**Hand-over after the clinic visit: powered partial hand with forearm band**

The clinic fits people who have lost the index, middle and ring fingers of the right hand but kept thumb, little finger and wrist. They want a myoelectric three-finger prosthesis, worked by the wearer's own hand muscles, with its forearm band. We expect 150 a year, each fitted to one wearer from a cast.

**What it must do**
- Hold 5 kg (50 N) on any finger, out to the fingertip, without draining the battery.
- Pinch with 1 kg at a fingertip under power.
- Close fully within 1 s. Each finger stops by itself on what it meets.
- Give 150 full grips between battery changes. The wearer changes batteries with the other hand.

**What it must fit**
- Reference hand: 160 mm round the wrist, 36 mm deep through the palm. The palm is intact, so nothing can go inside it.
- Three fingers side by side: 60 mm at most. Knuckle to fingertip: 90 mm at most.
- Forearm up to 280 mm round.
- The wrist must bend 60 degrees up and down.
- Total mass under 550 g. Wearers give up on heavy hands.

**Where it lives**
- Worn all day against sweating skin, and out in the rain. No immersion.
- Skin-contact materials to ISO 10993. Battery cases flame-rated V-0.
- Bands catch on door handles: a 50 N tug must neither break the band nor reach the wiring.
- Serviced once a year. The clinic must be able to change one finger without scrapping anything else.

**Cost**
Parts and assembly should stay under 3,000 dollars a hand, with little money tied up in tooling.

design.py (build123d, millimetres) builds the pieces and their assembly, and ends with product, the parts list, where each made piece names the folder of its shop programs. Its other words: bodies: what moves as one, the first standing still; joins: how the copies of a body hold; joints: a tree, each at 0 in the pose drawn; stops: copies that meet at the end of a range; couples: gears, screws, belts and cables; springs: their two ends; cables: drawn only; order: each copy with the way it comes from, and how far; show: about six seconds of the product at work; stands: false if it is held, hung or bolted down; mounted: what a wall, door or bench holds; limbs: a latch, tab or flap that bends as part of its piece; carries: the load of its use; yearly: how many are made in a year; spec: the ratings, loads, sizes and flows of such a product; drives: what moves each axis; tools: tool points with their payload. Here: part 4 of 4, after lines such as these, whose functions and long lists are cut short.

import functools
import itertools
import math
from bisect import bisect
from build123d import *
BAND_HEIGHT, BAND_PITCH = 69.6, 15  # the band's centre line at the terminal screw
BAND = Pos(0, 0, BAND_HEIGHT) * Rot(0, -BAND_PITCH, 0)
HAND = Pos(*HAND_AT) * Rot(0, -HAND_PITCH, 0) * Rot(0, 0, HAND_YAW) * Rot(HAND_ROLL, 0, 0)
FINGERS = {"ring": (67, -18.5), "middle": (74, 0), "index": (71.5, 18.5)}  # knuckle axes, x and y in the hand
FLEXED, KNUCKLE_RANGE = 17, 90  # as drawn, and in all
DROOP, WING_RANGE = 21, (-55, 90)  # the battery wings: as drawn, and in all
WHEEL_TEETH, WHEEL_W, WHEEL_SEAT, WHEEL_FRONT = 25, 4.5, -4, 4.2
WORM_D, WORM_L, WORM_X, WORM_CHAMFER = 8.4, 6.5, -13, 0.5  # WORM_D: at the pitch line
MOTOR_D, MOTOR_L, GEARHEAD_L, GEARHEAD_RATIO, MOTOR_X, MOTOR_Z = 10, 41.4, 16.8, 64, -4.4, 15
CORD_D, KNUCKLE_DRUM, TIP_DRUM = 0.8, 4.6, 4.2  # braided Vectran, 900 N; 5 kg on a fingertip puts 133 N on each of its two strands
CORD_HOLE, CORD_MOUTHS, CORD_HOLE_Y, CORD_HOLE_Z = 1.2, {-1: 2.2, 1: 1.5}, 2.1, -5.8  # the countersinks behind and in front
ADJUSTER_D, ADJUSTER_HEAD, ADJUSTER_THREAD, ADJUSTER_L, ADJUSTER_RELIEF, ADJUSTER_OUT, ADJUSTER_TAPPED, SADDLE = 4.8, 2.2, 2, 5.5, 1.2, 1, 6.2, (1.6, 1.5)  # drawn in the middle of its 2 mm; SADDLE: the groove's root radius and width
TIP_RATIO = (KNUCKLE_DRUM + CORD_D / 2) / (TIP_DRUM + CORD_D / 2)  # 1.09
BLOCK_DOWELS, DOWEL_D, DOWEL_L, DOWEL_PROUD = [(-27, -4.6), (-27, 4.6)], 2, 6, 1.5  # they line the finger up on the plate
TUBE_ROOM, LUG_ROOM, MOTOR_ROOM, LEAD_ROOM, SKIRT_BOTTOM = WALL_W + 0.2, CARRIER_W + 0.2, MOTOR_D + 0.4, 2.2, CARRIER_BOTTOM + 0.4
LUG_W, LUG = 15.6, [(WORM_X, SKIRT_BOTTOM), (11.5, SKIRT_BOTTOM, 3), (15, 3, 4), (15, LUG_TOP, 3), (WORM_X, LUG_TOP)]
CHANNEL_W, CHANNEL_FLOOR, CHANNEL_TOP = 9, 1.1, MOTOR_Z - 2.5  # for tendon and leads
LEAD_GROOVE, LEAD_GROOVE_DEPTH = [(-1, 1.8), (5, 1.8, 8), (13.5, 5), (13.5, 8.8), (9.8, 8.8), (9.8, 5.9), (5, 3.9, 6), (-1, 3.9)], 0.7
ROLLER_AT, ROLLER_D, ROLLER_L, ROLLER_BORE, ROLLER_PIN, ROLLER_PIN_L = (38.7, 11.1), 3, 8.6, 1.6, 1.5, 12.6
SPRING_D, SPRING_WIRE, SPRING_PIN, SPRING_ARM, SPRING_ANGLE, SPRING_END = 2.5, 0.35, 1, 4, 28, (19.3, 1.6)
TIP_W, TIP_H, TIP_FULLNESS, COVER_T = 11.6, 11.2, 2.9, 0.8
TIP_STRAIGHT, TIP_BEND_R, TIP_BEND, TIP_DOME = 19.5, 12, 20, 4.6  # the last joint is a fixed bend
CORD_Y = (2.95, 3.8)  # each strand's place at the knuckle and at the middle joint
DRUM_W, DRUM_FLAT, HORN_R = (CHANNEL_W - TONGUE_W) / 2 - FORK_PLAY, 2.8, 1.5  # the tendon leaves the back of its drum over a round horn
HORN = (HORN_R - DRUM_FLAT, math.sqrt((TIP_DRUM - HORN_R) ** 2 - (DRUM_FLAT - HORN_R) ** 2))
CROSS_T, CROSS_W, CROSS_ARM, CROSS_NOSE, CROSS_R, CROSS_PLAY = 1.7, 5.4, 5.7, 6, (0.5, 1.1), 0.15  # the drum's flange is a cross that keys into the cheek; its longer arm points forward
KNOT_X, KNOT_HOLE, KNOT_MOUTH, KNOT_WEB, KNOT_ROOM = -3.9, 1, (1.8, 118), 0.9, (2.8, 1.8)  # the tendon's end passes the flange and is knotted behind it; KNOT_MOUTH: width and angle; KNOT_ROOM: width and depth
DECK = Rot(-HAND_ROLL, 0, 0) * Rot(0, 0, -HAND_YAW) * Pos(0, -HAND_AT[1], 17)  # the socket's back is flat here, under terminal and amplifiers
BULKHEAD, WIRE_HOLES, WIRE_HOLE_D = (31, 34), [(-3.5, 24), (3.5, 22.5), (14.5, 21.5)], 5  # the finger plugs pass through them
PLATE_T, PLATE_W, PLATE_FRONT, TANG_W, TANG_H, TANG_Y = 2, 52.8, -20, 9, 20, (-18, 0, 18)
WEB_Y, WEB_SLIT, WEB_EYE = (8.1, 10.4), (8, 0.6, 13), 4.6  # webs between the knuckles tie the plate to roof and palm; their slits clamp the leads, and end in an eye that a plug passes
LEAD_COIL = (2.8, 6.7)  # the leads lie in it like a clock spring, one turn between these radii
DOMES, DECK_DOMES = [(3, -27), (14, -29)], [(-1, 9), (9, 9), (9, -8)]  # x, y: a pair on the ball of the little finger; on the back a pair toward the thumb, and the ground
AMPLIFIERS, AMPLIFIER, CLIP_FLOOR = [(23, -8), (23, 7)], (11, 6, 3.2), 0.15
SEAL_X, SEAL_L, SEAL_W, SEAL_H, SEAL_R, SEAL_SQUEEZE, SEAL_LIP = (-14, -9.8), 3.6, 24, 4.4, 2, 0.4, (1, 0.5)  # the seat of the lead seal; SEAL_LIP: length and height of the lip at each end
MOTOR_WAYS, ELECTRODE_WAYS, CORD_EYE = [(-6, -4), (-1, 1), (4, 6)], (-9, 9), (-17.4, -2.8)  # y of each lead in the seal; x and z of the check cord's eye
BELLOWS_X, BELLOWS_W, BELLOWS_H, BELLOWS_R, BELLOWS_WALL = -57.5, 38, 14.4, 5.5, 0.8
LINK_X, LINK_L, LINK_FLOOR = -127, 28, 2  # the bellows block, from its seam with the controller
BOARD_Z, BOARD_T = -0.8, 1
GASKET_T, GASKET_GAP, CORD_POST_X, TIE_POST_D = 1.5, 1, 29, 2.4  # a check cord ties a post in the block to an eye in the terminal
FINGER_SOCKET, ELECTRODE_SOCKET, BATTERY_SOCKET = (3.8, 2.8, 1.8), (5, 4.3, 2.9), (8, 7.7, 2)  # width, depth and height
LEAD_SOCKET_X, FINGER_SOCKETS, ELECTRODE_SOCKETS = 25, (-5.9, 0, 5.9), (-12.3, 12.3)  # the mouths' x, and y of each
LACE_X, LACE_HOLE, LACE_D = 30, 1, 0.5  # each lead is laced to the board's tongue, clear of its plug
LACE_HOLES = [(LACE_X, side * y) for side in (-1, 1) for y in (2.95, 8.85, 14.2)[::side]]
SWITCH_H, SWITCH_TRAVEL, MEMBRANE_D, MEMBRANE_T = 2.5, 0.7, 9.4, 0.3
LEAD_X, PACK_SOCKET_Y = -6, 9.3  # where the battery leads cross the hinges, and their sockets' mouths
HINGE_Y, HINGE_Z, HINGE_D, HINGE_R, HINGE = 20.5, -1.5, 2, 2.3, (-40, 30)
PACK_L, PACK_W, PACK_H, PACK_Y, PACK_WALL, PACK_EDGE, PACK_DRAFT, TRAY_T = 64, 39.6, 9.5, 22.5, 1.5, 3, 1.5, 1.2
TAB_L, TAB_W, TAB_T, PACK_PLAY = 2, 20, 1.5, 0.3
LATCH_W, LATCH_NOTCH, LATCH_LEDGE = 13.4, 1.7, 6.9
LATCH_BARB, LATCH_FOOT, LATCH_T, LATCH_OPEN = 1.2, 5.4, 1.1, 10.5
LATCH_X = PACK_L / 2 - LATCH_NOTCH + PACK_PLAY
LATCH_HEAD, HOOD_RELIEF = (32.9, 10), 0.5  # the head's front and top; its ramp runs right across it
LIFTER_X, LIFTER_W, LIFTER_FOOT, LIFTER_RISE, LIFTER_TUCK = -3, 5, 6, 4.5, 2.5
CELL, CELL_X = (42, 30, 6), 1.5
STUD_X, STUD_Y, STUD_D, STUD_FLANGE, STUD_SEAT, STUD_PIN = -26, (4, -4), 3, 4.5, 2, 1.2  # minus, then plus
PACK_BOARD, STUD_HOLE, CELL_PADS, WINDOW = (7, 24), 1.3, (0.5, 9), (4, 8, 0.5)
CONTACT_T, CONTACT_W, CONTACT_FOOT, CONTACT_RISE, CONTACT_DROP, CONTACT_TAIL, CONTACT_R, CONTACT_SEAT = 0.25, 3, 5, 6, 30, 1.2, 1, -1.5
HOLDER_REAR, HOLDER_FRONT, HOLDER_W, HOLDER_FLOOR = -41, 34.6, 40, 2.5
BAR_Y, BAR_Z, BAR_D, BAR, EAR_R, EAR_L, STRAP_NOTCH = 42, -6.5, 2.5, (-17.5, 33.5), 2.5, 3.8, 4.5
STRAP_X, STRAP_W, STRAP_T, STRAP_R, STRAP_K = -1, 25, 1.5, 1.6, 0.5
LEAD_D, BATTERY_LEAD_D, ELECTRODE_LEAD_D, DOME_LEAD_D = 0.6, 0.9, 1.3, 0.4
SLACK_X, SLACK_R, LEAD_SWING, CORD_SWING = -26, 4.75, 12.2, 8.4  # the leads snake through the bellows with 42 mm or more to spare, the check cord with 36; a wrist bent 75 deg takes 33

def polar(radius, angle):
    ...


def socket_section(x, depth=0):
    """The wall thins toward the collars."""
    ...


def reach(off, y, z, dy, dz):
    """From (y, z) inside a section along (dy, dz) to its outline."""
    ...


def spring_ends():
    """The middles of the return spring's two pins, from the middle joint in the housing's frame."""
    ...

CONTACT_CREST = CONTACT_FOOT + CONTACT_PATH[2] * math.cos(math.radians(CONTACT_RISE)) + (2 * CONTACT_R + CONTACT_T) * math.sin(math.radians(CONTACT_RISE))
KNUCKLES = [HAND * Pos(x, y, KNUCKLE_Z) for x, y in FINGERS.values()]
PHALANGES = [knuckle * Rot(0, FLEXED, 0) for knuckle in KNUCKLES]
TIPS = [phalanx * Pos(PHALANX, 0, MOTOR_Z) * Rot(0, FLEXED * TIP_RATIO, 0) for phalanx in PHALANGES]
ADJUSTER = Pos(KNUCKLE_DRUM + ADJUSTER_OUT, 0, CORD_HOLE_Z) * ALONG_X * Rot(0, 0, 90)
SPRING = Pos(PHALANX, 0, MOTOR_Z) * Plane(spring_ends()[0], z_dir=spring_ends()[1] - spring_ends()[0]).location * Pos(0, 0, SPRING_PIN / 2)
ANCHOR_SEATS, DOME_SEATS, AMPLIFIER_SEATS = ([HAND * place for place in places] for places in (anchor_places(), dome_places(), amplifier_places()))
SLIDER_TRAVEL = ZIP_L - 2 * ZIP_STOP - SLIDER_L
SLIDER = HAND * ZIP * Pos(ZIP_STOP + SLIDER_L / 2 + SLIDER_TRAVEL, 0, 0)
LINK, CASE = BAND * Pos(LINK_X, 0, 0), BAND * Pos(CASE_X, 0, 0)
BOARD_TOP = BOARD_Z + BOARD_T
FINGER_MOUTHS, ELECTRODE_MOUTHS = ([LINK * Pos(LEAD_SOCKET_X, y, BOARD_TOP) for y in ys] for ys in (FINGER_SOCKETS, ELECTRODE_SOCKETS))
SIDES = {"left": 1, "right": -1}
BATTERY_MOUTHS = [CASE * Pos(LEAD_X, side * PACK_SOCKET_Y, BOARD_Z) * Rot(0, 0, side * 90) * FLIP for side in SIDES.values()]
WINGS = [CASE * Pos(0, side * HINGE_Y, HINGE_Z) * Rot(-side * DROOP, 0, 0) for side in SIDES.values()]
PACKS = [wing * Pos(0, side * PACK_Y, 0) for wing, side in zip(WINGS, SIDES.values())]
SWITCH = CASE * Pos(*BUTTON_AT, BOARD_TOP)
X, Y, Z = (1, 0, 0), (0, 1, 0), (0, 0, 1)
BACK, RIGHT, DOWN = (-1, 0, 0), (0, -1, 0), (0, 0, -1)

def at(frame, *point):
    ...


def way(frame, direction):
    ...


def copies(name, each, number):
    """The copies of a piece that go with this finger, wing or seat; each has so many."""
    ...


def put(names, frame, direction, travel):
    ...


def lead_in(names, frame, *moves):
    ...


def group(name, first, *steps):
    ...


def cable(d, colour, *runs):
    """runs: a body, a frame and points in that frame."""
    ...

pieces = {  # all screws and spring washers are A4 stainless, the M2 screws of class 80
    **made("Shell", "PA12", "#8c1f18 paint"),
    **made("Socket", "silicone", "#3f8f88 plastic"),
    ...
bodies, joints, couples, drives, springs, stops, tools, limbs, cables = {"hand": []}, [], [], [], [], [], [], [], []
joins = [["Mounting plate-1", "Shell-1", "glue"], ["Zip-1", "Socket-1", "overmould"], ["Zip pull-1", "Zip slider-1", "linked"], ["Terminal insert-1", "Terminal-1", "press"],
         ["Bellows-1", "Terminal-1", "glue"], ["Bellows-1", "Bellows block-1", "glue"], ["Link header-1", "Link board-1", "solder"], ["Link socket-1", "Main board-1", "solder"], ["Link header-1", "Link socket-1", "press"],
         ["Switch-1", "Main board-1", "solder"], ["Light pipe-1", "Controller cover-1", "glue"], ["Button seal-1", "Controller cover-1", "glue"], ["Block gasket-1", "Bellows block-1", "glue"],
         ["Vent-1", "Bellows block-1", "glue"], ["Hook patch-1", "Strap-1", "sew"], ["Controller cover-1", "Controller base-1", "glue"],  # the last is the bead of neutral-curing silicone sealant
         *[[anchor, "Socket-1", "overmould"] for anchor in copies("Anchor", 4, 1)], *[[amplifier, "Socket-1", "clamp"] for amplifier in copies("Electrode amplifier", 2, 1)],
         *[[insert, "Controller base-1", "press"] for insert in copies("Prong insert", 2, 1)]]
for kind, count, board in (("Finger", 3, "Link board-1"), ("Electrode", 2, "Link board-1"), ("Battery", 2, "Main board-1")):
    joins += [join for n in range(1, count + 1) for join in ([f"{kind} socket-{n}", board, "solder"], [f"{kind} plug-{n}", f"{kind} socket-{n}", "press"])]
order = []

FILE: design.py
# ---------------------------------------------------------------- the three fingers
for n, (finger, knuckle, phalanx, tip) in enumerate(zip(FINGERS, KNUCKLES, PHALANGES, TIPS), 1):
    one = lambda *names: [f"{name}-{n}" for name in names]
    bushes, washers, (worm_mitre, motor_mitre), spring_pins = (copies(name, 2, n) for name in ("Bush", "Thrust washer", "Mitre gear", "Spring pin"))
    lug_bushes, keepers, drums = copies("Lug bush", 2, n), copies("Bush keeper", 2, n), copies("Tip drum", 2, n)
    first, second, worm_body, shaft_body = (f"{finger} {part}" for part in ("phalanx", "tip", "worm", "gearhead shaft"))
    bodies[first] = [*one("Finger housing", "Worm carrier", "Gearmotor", "Knuckle cap", "Roller", "Roller pin", "Joint bush", "Return spring"), *bushes, *washers, *lug_bushes, *keepers, *copies("Lug screw", 4, n), spring_pins[0]]
    bodies[second] = [*one("Tip core", "Middle pin", "Tip cap", "Finger cover"), *drums, *copies("Tip screw", 2, n), spring_pins[1]]
    bodies[worm_body], bodies[shaft_body] = [*one("Worm"), worm_mitre], [*one("Gearmotor shaft"), motor_mitre]
    joins += [[*one(a, b), how] for a, b, how in (("Spindle", "Stem", "press"), ("Spindle", "Worm wheel", "press"), ("Knuckle cap", "Finger housing", "snap"),
                                                  ("Roller pin", "Finger housing", "press"), ("Joint bush", "Finger housing", "glue"), ("Middle pin", "Tip core", "press"), ("Finger cover", "Tip cap", "press"))]
    joins += [[worm_mitre, *one("Worm"), "glue"], [motor_mitre, *one("Gearmotor shaft"), "glue"], *[[copy, *one("Worm carrier"), "glue" if copy in bushes else "press"] for copy in bushes + lug_bushes + keepers]]
    joins += [[dowel, *one("Knuckle block"), "press"] for dowel in copies("Block dowel", 2, n)]
    reach_of_knuckle = [-FLEXED, KNUCKLE_RANGE - FLEXED]
    joints += [{"name": finger, "type": "hinge", "on": "hand", "moves": first, "at": at(knuckle, 0, 0, 0), "axis": way(knuckle, Y), "range": reach_of_knuckle, "lifted": True},
               {"name": f"{finger} middle joint", "type": "hinge", "on": first, "moves": second, "at": at(tip, 0, 0, 0), "axis": way(tip, Y),
                "range": [round(TIP_RATIO * end, 2) for end in reach_of_knuckle], "lifted": True},
               {"name": worm_body, "type": "hinge", "on": first, "moves": worm_body, "at": at(phalanx, WORM_X, 0, 0), "axis": way(phalanx, Z)},
               {"name": shaft_body, "type": "hinge", "on": first, "moves": shaft_body, "at": at(phalanx, MOTOR_X, 0, MOTOR_Z), "axis": way(phalanx, X)}]
    couples += [{"follows": worm_body, "drive": finger, "ratio": WHEEL_TEETH, "planet": True, "between": one("Worm", "Worm wheel")},
                {"follows": shaft_body, "drive": worm_body, "ratio": 1, "between": [motor_mitre, worm_mitre]},
                {"follows": f"{finger} middle joint", "drive": finger, "ratio": round(TIP_RATIO, 4), "cable": True}]
    stops += [{"joint": finger, "at": end, "between": one("Worm carrier", "Knuckle block")} for end in reach_of_knuckle]
    stops.append({"joint": f"{finger} middle joint", "at": round(-TIP_RATIO * FLEXED, 2), "between": one("Tip core", "Finger housing")})
    drives.append({"joint": finger, "by": one("Gearmotor", "Gearmotor shaft"), "rated": 0.5, "peak": 1.05, "speed": 110})  # for the seconds of a grip at half the stall current; at stall, 30% efficient; running free
    springs.append({"copy": f"Return spring-{n}", "from": [first, at(phalanx * SPRING, 0, 0, 0)], "to": [second, at(phalanx * SPRING, 0, 0, (spring_ends()[1] - spring_ends()[0]).length - SPRING_PIN)]})
    tools.append({"on": f"Finger cover-{n}", "at": at(tip, TIP_STRAIGHT + 5, 0, -TIP_H / 2 - 0.5), "payload_kg": 1})  # the pinch at stall; the worm then holds it without current
    order += [
        group(f"{finger} block", f"Knuckle block-{n}", put(copies("Block dowel", 2, n), knuckle, Z, 8)),
        group(f"{finger} wheel", f"Stem-{n}", put(f"Worm wheel-{n}", knuckle, Z, 12)),
        group(f"{finger} housing", f"Finger housing-{n}", lead_in(f"Roller-{n}", phalanx, (-4, 0, 0), (-60, 0, -5)), put(f"Roller pin-{n}", phalanx, Y, 15)),
        group(f"{finger} fork", f"Tip core-{n}", put(spring_pins[1], tip, Y, 10),  # each drum goes in with its end of the tendon, which is knotted at a mark and sealed
              *[lead_in(copy, tip, (0, side * (CROSS_T + 0.5), 0), (-15, 0, 0)) for copy, side in zip(drums, (1, -1))]),
        group(f"{finger} worm", f"Worm-{n}", put(washers[0], phalanx, Z, 12), put(bushes[0], phalanx, Z, 12), put(worm_mitre, phalanx, Z, 6), put(washers[1], phalanx, DOWN, 8), put(bushes[1], phalanx, DOWN, 8)),
        group(f"{finger} finger", f"Worm carrier-{n}", put(lug_bushes[0], phalanx, RIGHT, 5), put(lug_bushes[1], phalanx, Y, 5),
              put(one("Gearmotor", "Gearmotor shaft"), phalanx, X, 22), put(motor_mitre, phalanx, BACK, 14), put(f"@{finger} worm", phalanx, BACK, 12), put(keepers, phalanx, Y, 14),
              lead_in(f"@{finger} wheel", phalanx, (2, 0, 0), (0, 0, -22)), put(f"Spindle-{n}", phalanx, Y, 18), put(f"@{finger} housing", phalanx, X, 52),
              put(copies("Lug screw", 2, 2 * n - 1), phalanx, RIGHT, 8), put(copies("Lug screw", 2, 2 * n), phalanx, Y, 8), put(f"Knuckle cap-{n}", phalanx, BACK, 12),
              put(f"Tendon adjuster-{n}", knuckle, X, 7), put(spring_pins[0], phalanx, Y, 10), put(f"Joint bush-{n}", phalanx, Y, 10),
              put(f"@{finger} fork", tip, X, 20), put(f"Middle pin-{n}", tip, Y, 20), put(f"Return spring-{n}", tip, Z, 10),
              put(f"Tip cap-{n}", tip, X, 14), put(copies("Tip screw", 2, n), tip, DOWN, 8), put(f"Finger cover-{n}", tip, X, 22))]

# ---------------------------------------------------------------- band, wings and batteries
bodies["band"] = ["Bellows block-1", "Link board-1", "Link header-1", "Link socket-1", "Controller base-1", "Controller cover-1", "Main board-1", "Switch-1", "Light pipe-1", "Button seal-1", "Block gasket-1", "Vent-1",
                  *[copy for name, count in (("Finger socket", 3), ("Finger plug", 3), ("Electrode socket", 2), ("Electrode plug", 2), ("Prong insert", 2), ("Prong screw", 2), ("Case screw", 4),
                                             ("Battery socket", 2), ("Battery plug", 2)) for copy in copies(name, count, 1)]]
bodies["button"], bodies["zip slider"] = ["Button-1", "Switch plunger-1"], ["Zip slider-1", "Zip pull-1"]
joints += [{"name": "wrist", "type": "hinge", "on": "hand", "moves": "band", "at": at(BAND, BELLOWS_X, 0, 0), "axis": way(BAND, Y), "range": [BAND_PITCH - 75, BAND_PITCH + 70], "flexes": "Bellows-1", "holds_by": "hand", "lifted": True},
           {"name": "button", "type": "slide", "on": "band", "moves": "button", "at": at(SWITCH, 0, 0, SWITCH_H), "axis": way(SWITCH, DOWN), "range": [0, SWITCH_TRAVEL], "holds_by": ["Switch plunger-1", "Switch-1"]},
           {"name": "zip", "type": "slide", "on": "hand", "moves": "zip slider", "at": at(SLIDER, 0, 0, 1), "axis": way(SLIDER, BACK), "range": [0, SLIDER_TRAVEL], "holds_by": ["Zip slider-1", "Zip-1"]}]
fit_wings, fit_batteries = [], []
for n, ((name, side), wing, pack) in enumerate(zip(SIDES.items(), WINGS, PACKS), 1):
    one = lambda *names: [f"{name}-{n}" for name in names]
    holder, contacts, studs = f"{name.title()} holder-1", copies("Contact", 2, n), copies("Battery stud", 2, n)
    bodies[f"{name} wing"] = [holder, *contacts, *studs, *one("Hinge pin", "Strap bar", "Lifter", "Battery tray", "Battery lid", "Cell", "Pack board", "Gauge window")]
    joins += [[f"Hinge pin-{n}", holder, "press"], [f"Strap bar-{n}", holder, "press"], [f"Battery lid-{n}", f"{name} latch", "snap"], [*one("Battery lid", "Battery tray"), "weld"], [*one("Cell", "Battery tray"), "glue"],
              [*one("Gauge window", "Battery lid"), "glue"], *[[leaf, holder, "glue"] for leaf in contacts + one("Lifter")], *[[stud, f"{other}-{n}", how] for stud in studs for other, how in (("Battery tray", "glue"), ("Pack board", "solder"))]]
    joints.append({"name": f"{name} wing", "type": "hinge", "on": "band", "moves": f"{name} wing", "at": at(wing, 0, 0, 0), "axis": way(wing, (-side, 0, 0)),
                   "range": [end - DROOP for end in WING_RANGE], "holds_by": "hand", "lifted": True, "after": {"strap loop": -80}})
    stops += [{"joint": f"{name} wing", "at": end - DROOP, "between": [holder, copy]} for end, copy in zip(WING_RANGE, ("Controller cover-1", "Controller base-1"))]
    root = LATCH_X - PACK_PLAY - LATCH_BARB - 0.05
    limbs.append({"name": f"{name} latch", "of": holder, "box": [[root, side * PACK_Y - LATCH_W / 2 - 0.1, -HOLDER_FLOOR - 0.1], [LATCH_HEAD[0] + 0.05, side * PACK_Y + LATCH_W / 2 + 0.1, LATCH_HEAD[1] + 0.1]],
                  "at": at(pack, root, 0, LATCH_T / 2 - HOLDER_FLOOR), "axis": way(pack, Y), "range": [0, LATCH_OPEN]})
    order += [group(f"{name} lid", f"Battery lid-{n}", put(f"Gauge window-{n}", pack, DOWN, 12)),
              group(f"{name} battery", f"Battery tray-{n}", put(studs, pack, Z, 5), put(f"Pack board-{n}", pack, Z, 5), put(f"Cell-{n}", pack, Z, 10), put(f"@{name} lid", pack, Z, 12)),
              group(f"{name} holder", holder, put(contacts, pack, Z, 12), lead_in(f"Lifter-{n}", pack, (LIFTER_TUCK + 0.2, 0, 0), (0, 0, 12)), put(f"Strap bar-{n}", pack, X, 55))]
    fit_wings += [put(f"@{name} holder", CASE, (0, side, 0), 15), put(f"Hinge pin-{n}", CASE, BACK, 75)]
    fit_batteries.append({**lead_in(f"@{name} battery", pack, (3, 0, 0.5), (0, 0, 15)), "turn": {"at": at(pack, -PACK_L / 2, 0, PACK_H), "axis": way(pack, RIGHT), "angle": 10}})

bodies["strap"] = ["Strap-1", "Hook patch-1"]
joints.append({"name": "strap loop", "type": "hinge", "on": "right wing", "moves": "strap", "at": at(WINGS[1], STRAP_X, -BAR_Y, BAR_Z), "axis": way(BAND, X), "slack": True})

# The bellows is glued to terminal and block on the bench, and stays so. The leads are drawn through it, and are plugged and laced to the link board behind the block, on their slack;
# then the board slides home. A finger or the socket comes off the same way. The plugs are listed without their leads
order += [
    group("main board", "Main board-1", put(["Link socket-1", "Switch-1", "Switch plunger-1"], CASE, Z, 8), put(copies("Battery socket", 2, 1), CASE, DOWN, 8),
          put("Battery plug-1", CASE, Y, 12), put("Battery plug-2", CASE, RIGHT, 12)),
    group("cover", "Controller cover-1", put("Light pipe-1", CASE, Z, 8), put("Button-1", CASE, DOWN, 10), put("Button seal-1", CASE, DOWN, 10)),
    group("controller", "Controller base-1", put(copies("Prong insert", 2, 1), CASE, DOWN, 8), put("@main board", CASE, Z, 10), put("@cover", CASE, Z, 10),
          put(copies("Case screw", 4, 1), CASE, DOWN, 12), *fit_wings),
    group("link board", "Link board-1", put(["Link header-1", *copies("Finger socket", 3, 1), *copies("Electrode socket", 2, 1)], LINK, Z, 8),
          put([*copies("Finger plug", 3, 1), *copies("Electrode plug", 2, 1)], LINK, X, 8)),
    group("block", "Bellows block-1", put("Vent-1", LINK, DOWN, 6), put("Block gasket-1", LINK, BACK, 6)),
    group("lead seal", "Lead seal-1", put("Lead seal-2", BAND, DOWN, 6)),
    group("bellows", "Terminal-1", put("Terminal insert-1", BAND, Z, 8), put("Bellows-1", BAND, BACK, 10), put("@block", BAND, BACK, 10), lead_in("@lead seal", BAND, (5.3, 0, 0), (0, 0, -10))),
    group("socket", [*copies("Anchor", 4, 1), "Zip-1", "Zip slider-1"], {"put": ["Socket-1"], "in_place": "poured"}, {"put": ["Zip pull-1"], "in_place": "threaded"},
          *[put(f"{name}-{n}", seat, direction, 7) for n, seat in enumerate(DOME_SEATS, 1) for name, direction in (("Dome spacer", Z), ("Dome", DOWN), ("Spring washer", Z), ("Eyelet", Z), ("Dome nut", Z))],
          put(copies("Electrode amplifier", 2, 1), HAND * DECK, Z, 8)),
    {"put": ["Shell-1"]},
    put("Mounting plate-1", HAND, X, 65),
    put(copies("Tang screw", 6, 1), HAND, BACK, 50),
    *[lead_in(f"@{finger} block", HAND, (0, 0, -DOWEL_PROUD - 0.2), (55, 0, 0)) for finger in FINGERS],
    put(copies("Block screw", 9, 1), HAND, DOWN, 24),
    *[lead_in(f"@{finger} finger", HAND, (13, 0, 0), (0, 0, -55)) for finger in FINGERS],
    put(copies("Lock screw", 3, 1), HAND, DOWN, 14),
    put("@socket", HAND, BACK, 80),
    *[put(f"Anchor screw-{n}", seat, Z, 8) for n, seat in enumerate(ANCHOR_SEATS, 1)],
    put("@bellows", BAND, BACK, 30),
    put("Terminal screw-1", BAND, Z, 10),
    put("@link board", LINK, BACK, 36),
    put("@controller", BAND, BACK, 15),
    put(copies("Prong screw", 2, 1), BAND, DOWN, 10),
    *fit_batteries,
    {"put": ["Strap-1"], "in_place": "threaded"},
    put("Hook patch-1", Location(), Z, 5),
]


# ---------------------------------------------------------------- tendons and leads
def swerve(start, end):
    """An S between two points where the lead runs along -x; it changes its level near the end that lies lower."""
    (x0, y0, z0), (x1, y1, z1) = start, end
    return [(x0 + (x1 - x0) * (2.55 * t * (1 - t) ** 2 + 0.45 * t * t * (1 - t) + t ** 3), y0 + (y1 - y0) * t * t * (3 - 2 * t), max(z0, z1) - abs(z1 - z0) * (1 - t if z0 < z1 else t) ** 4)
            for t in (0, 0.05, 0.18, 0.35, 0.65, 0.82)]

def snake(start, end, swing, beside, z):
    """Three turns in the front half of the bellows and then straight on, between a point in the terminal and one in the block; beside: how far the lead lies from the middle of its flat bundle."""
    turns = [(SLACK_X - 2 * SLACK_R * k + (SLACK_R + side * beside) * math.cos(a), side * (swing - SLACK_R + (SLACK_R + side * beside) * math.sin(a)), z)
             for k, side, angles in ((0, 1, (90, 135, 180)), (1, -1, (0, 45, 90, 135, 180)), (2, 1, (0, 45, 90))) for a in map(math.radians, angles)]
    middle, beyond = ((BELLOWS_X + step, *end[1:]) for step in (2, -2))
    return [("hand" if point[0] > BELLOWS_X else "band", BAND, point) for point in (*swerve(start, turns[0]), *turns[:-1], *swerve(turns[-1], middle), middle, beyond, end)]


def round_socket(x, angles):
    """Between socket and shell; the angles run from +y toward +z."""
    return [(x, *reach(socket_section(x, -DOME_LEAD_D / 2), 0, 0, math.cos(math.radians(a)), math.sin(math.radians(a)))) for a in angles]


def wrap(radius, y, *angles):
    """The tendon's middle round a drum."""
    return [((radius + CORD_D / 2) * math.cos(math.radians(a)), y, (radius + CORD_D / 2) * math.sin(math.radians(a))) for a in angles]


for finger, knuckle, phalanx, tip in zip(FINGERS, KNUCKLES, PHALANGES, TIPS):
    first, second = f"{finger} phalanx", f"{finger} tip"
    for side in (-1, 1):
        ya, yb = (side * y for y in CORD_Y)
        cables.append(cable(CORD_D, "#d8c070 fabric",
                            ("hand", knuckle * ADJUSTER, *[(side * x, 0, z) for x, _, z in wrap(SADDLE[0], 0, 90, 75, 45, 0)]),
                            ("hand", knuckle, *[(x, side * CORD_HOLE_Y, CORD_HOLE_Z) for x in (4, 2.5, -2.5, -3.7)], (-KNUCKLE_DRUM - 0.15, side * (CORD_HOLE_Y + 0.2), CORD_HOLE_Z + 0.5),
                             (-KNUCKLE_DRUM - 0.5, ya, WHEEL_SEAT + 0.2), *wrap(KNUCKLE_DRUM, ya, 180, 150, 120, 90)),
                            (first, phalanx, (8, ya, 5.7), (30, ya + side * 0.6, 8.2), (ROLLER_AT[0], yb, ROLLER_AT[1] - (ROLLER_D + CORD_D) / 2)),
                            (second, tip, *wrap(TIP_DRUM, yb, *range(-65, 116, 30))), (second, tip * Pos(HORN[0], 0, HORN[1]), *wrap(HORN_R, yb, 145, 165)),
                            (second, tip * Pos(KNOT_X, side * CHANNEL_W / 2, 0), (0.2, -side * 0.45, 0.8), (0, side * 0.1, 0.15), (0, side * KNOT_WEB, 0), (0, side * (KNOT_WEB + KNOT_ROOM[1] / 2), 0))))
# Closing a finger winds its leads' 30 mm coil up by a quarter turn, which strains their strands by 0.1%
seal_back, web_end, motor_end = SEAL_X[0] - SEAL_LIP[0], FINGERS["middle"][0] + PLATE_FRONT, MOTOR_X + MOTOR_L
for n, ((finger, (_, ky)), knuckle, phalanx, (hole_y, hole_z), mouth, lane) in enumerate(zip(FINGERS.items(), KNUCKLES, PHALANGES, WIRE_HOLES, FINGER_MOUTHS, FINGER_SOCKETS)):
    out = -1 if finger == "index" else 1
    coil_y, groove_y = out * (LUG_W / 2 + 0.55), out * (LUG_ROOM / 2 + LEAD_GROOVE_DEPTH / 2)
    for k, (colour, seal_y) in enumerate(zip(("red plastic", "black plastic"), MOTOR_WAYS[n])):
        up, side, slit_y = LEAD_D * (k - 0.5), 0.8 * k - 0.4, ky + coil_y + out * 0.2
        coil = [(p.X, coil_y, p.Y) for p in (polar(LEAD_COIL[0] + up + (LEAD_COIL[1] - LEAD_COIL[0]) * j / 8, math.pi * (2 + j) / 4) for j in range(1, 9))]
        cables.append(cable(LEAD_D, colour,
                            (f"{finger} phalanx", phalanx, (motor_end + 0.3, out * 1.5, MOTOR_Z + 3 * up), (motor_end + 1.3, out * 2.9, 14.5 + 2 * up), (motor_end + 0.9, out * 4.4, 13.1 + up),
                             (motor_end - 0.8, out * (4.7 + up / 2), 12.15 + up), (30, out * 4.1, 10.7 + up), (18, out * 4.1, 8.6 + up), (13.4, out * 4.1, 7.6 + up), (11.6, out * 5.2, 6.3 + up),
                             (9.9, groove_y - out * 0.1, 4.95 + up), (8.8, groove_y, 4.4 + up), (5, groove_y, 2.9 + up), (2.2, groove_y, LEAD_COIL[0] + up),
                             (0.4, out * (LUG_W / 2 - 0.1), LEAD_COIL[0] + up)),
                            ("hand", knuckle, *coil),
                            ("hand", HAND, (web_end + 2, ky + coil_y, WEB_SLIT[2] + up), *[(web_end - x, slit_y, WEB_SLIT[2] + up) for x in (1, WEB_SLIT[0] - 2.5)],
                             (web_end - WEB_SLIT[0] - 2, slit_y + math.copysign(2.6, hole_y - slit_y), WEB_SLIT[2] + 0.6 + up),
                             (39, hole_y + side, hole_z - 2.5), (BULKHEAD[1] + 1, hole_y + side, hole_z), (BULKHEAD[0] - 1, hole_y + side, hole_z)),
                            ("hand", BAND, (20, lane + side, -9.8), (8, lane + side, -8), (0, seal_y, -4.2), (-5.5, seal_y, -1.3), (SEAL_X[1] + 2, seal_y, -0.2), (SEAL_X[1], seal_y, 0)),
                            *snake((seal_back, seal_y, 0), (LINK_X + LACE_X + 0.5, lane + side, BOARD_TOP + LEAD_D / 2), LEAD_SWING, 0.65 * (2 * n + k - 2.5), BOARD_TOP + LEAD_D / 2),
                            ("band", mouth, (3, side, FINGER_SOCKET[2] / 2), (1.8, side, FINGER_SOCKET[2] / 2))))
cables.append(cable(CORD_D, "#d8c070 fabric", ("hand", BAND, (CORD_EYE[0], 0, CORD_EYE[1])),
                    *snake((CORD_EYE[0] - 0.1, 2, CORD_EYE[1]), (LINK_X + CORD_POST_X + 5, 0, -1.6), CORD_SWING, 0, -1.6),
                    ("band", BAND, (LINK_X + CORD_POST_X + (TIE_POST_D + CORD_D) / 2, 0, CORD_EYE[1]))))
stitches = [point for (x, y), over, d in zip(LACE_HOLES, sorted(FINGER_SOCKETS + ELECTRODE_SOCKETS), (ELECTRODE_LEAD_D, LEAD_D, LEAD_D, LEAD_D, ELECTRODE_LEAD_D))
            for point in ((x, y, BOARD_Z), (x, y, BOARD_TOP), (x, over, BOARD_TOP + d + LACE_D / 2))]
cables += [cable(LACE_D, "white fabric", ("band", LINK, *stitches[3 * k:3 * k + 3], (*hole, BOARD_TOP), (*hole, BOARD_Z))) for k, hole in enumerate(LACE_HOLES[1:])]
rear = -AMPLIFIER[0] / 2
for seat, mouth, lane, seal_y, inward in zip(AMPLIFIER_SEATS, ELECTRODE_MOUTHS, ELECTRODE_SOCKETS, ELECTRODE_WAYS, (1, -1)):
    cables.append(cable(ELECTRODE_LEAD_D, "grey plastic", ("hand", seat, (rear, -1.8 * inward, 2.3), (rear - 4, -1.8 * inward, 3.7)),
                        ("hand", BAND, (5, seal_y, -8.2), (-1, seal_y, -3.8), (SEAL_X[1] + 3, seal_y, -0.4), (SEAL_X[1], seal_y, 0)),
                        *snake((seal_back, seal_y, 0), (LINK_X + LACE_X + 0.5, lane, BOARD_TOP + ELECTRODE_LEAD_D / 2), LEAD_SWING, -0.7 * inward, 1.5),
                        ("band", mouth, (3, 0, ELECTRODE_SOCKET[2] / 2 - 0.1), (1.8, 0, ELECTRODE_SOCKET[2] / 2))))
    cables.append(cable(DOME_LEAD_D, "green plastic", ("hand", DOME_SEATS[-1], (5.6, 0, 1), (6.4 - 0.6 * inward, -2.4, 1.5)), ("hand", seat, (rear + 0.8, AMPLIFIER[1] / 2 * inward, 2.2))))
for k, (x, _) in enumerate(DOMES):
    across_ball = [] if k else round_socket(x + 6, [192])
    cables += [cable(DOME_LEAD_D, "yellow plastic", ("hand", DOME_SEATS[k], (5.6, 0, 1)), ("hand", HAND, *across_ball, *round_socket(14.5 + k, range(180, 119, -6))),
                     ("hand", AMPLIFIER_SEATS[0], (rear - 1.5, -2, 0.8 + 0.6 * k), (rear, -1, 0.8 + 0.6 * k))),
               cable(DOME_LEAD_D, "yellow plastic", ("hand", DOME_SEATS[2 + k], (5.6, 0, 1), (5.6, 2.5, 1.8 - 0.6 * k)), ("hand", AMPLIFIER_SEATS[1], (rear - 3, -3, 1.6 - 0.6 * k), (rear, -1.5, 1.4 - 0.6 * k)))]
for (name, side), wing, pack, mouth in zip(SIDES.items(), WINGS, PACKS, BATTERY_MOUTHS):
    for y, colour in zip(STUD_Y, ("black plastic", "red plastic")):
        x, pad_y, z = LEAD_X + math.copysign(1, y * side), math.copysign(CELL_PADS[1], y), CONTACT_SEAT + CONTACT_T + BATTERY_LEAD_D / 2
        cables += [cable(BATTERY_LEAD_D, colour, (f"{name} wing", pack, (STUD_X + CONTACT_CREST - 2, y, z), (x - 2.6, y - 0.3 * side, z), (x, y - 3.2 * side, z), (x, -13 * side, z)),
                         (f"{name} wing", wing, (x + 2.5, 4.5 * side, -1.7)), ("band", CASE, (x + 2.5, side * HINGE_Y, HINGE_Z - 2.2), (x + 0.6, side * 18.3, -3.1), (x + 0.3, side * 16, -3), (x, side * (PACK_SOCKET_Y + 1.8), BOARD_Z - 1))),
                   cable(BATTERY_LEAD_D, colour, (f"{name} wing", pack, (CELL_X - CELL[0] / 2, pad_y, TRAY_T + 3), (STUD_X + CELL_PADS[0], pad_y, STUD_SEAT + BOARD_T + 0.45)))]

product = {
    "name": "Three-finger myoelectric partial-hand prosthesis",
    "yearly": 150,
    "pieces": pieces, "bodies": bodies, "joins": joins, "joints": joints, "couples": couples, "drives": drives, "springs": springs, "limbs": limbs, "stops": stops, "tools": tools,
    # Supply: two 3.7 V 800 mAh 10 C packs in series, 7.4 V, behind a 6.3 A fuse; each reaches its battery plug by two leads across its hinge. They are charged off the arm.
    # 5.2 V rail, 8 A from a TPS568230: a bridge of four 12 A transistors with a shunt for each finger's motor, by two leads from a finger plug. A stalled motor gets no more than its 4.5 V and 2.1 A;
    # the processor cuts it off within 0.5 s, or its watchdog does. Three stalls draw 5 A from the packs, 5.5 A when they are nearly flat.
    # 3.3 V rail, 250 mA from an MCP1703: processor with radio, inertial sensor, status light, and two electrode amplifiers, each by a three-core lead to an analogue input.
    # No brakes or encoders: the worms lock, and the shunts show a stall, on the work or on a stop.
    # A finger breaks its worm free on the full current for 50 ms, then opens on a third of it, which spares gearhead and stop.
    # The button turns a flip-flop over, without the processor: off, it stops the 5.2 V converter, turns the bridges off and opens the 3.3 V rail, and about 10 uA flow.
    "cables": cables,
    "order": order,
    "stands": False, "mounted": ["Socket-1"],
    "carries": [{"on": [f"Finger housing-{n}"], "newtons": 50, "way": way(HAND, Z)} for n in (1, 2, 3)],  # 5 kg a finger, held by its worm
    "show": [{"move": {finger: -FLEXED for finger in FINGERS}, "seconds": 0.6},
             {"move": {finger: KNUCKLE_RANGE - FLEXED for finger in FINGERS}, "seconds": 1.2},
             {"move": {"index": -FLEXED}, "seconds": 1},
             {"move": {"middle": -FLEXED}, "seconds": 1},
             {"move": {"ring": -FLEXED}, "seconds": 1},
             {"move": {"index": 30, "middle": 35, "ring": 40}, "seconds": 0.7},
             {"move": {finger: 0 for finger in FINGERS}, "seconds": 0.6}],
    "spec": {"grams": 460, "volts": 7.4, "loads": [{"on": "Tip cap-2", "newtons": 50, "way": way(TIPS[1], Z), "at": at(TIPS[1], TIP_STRAIGHT + 5, 0, -TIP_H / 2)}]},
}
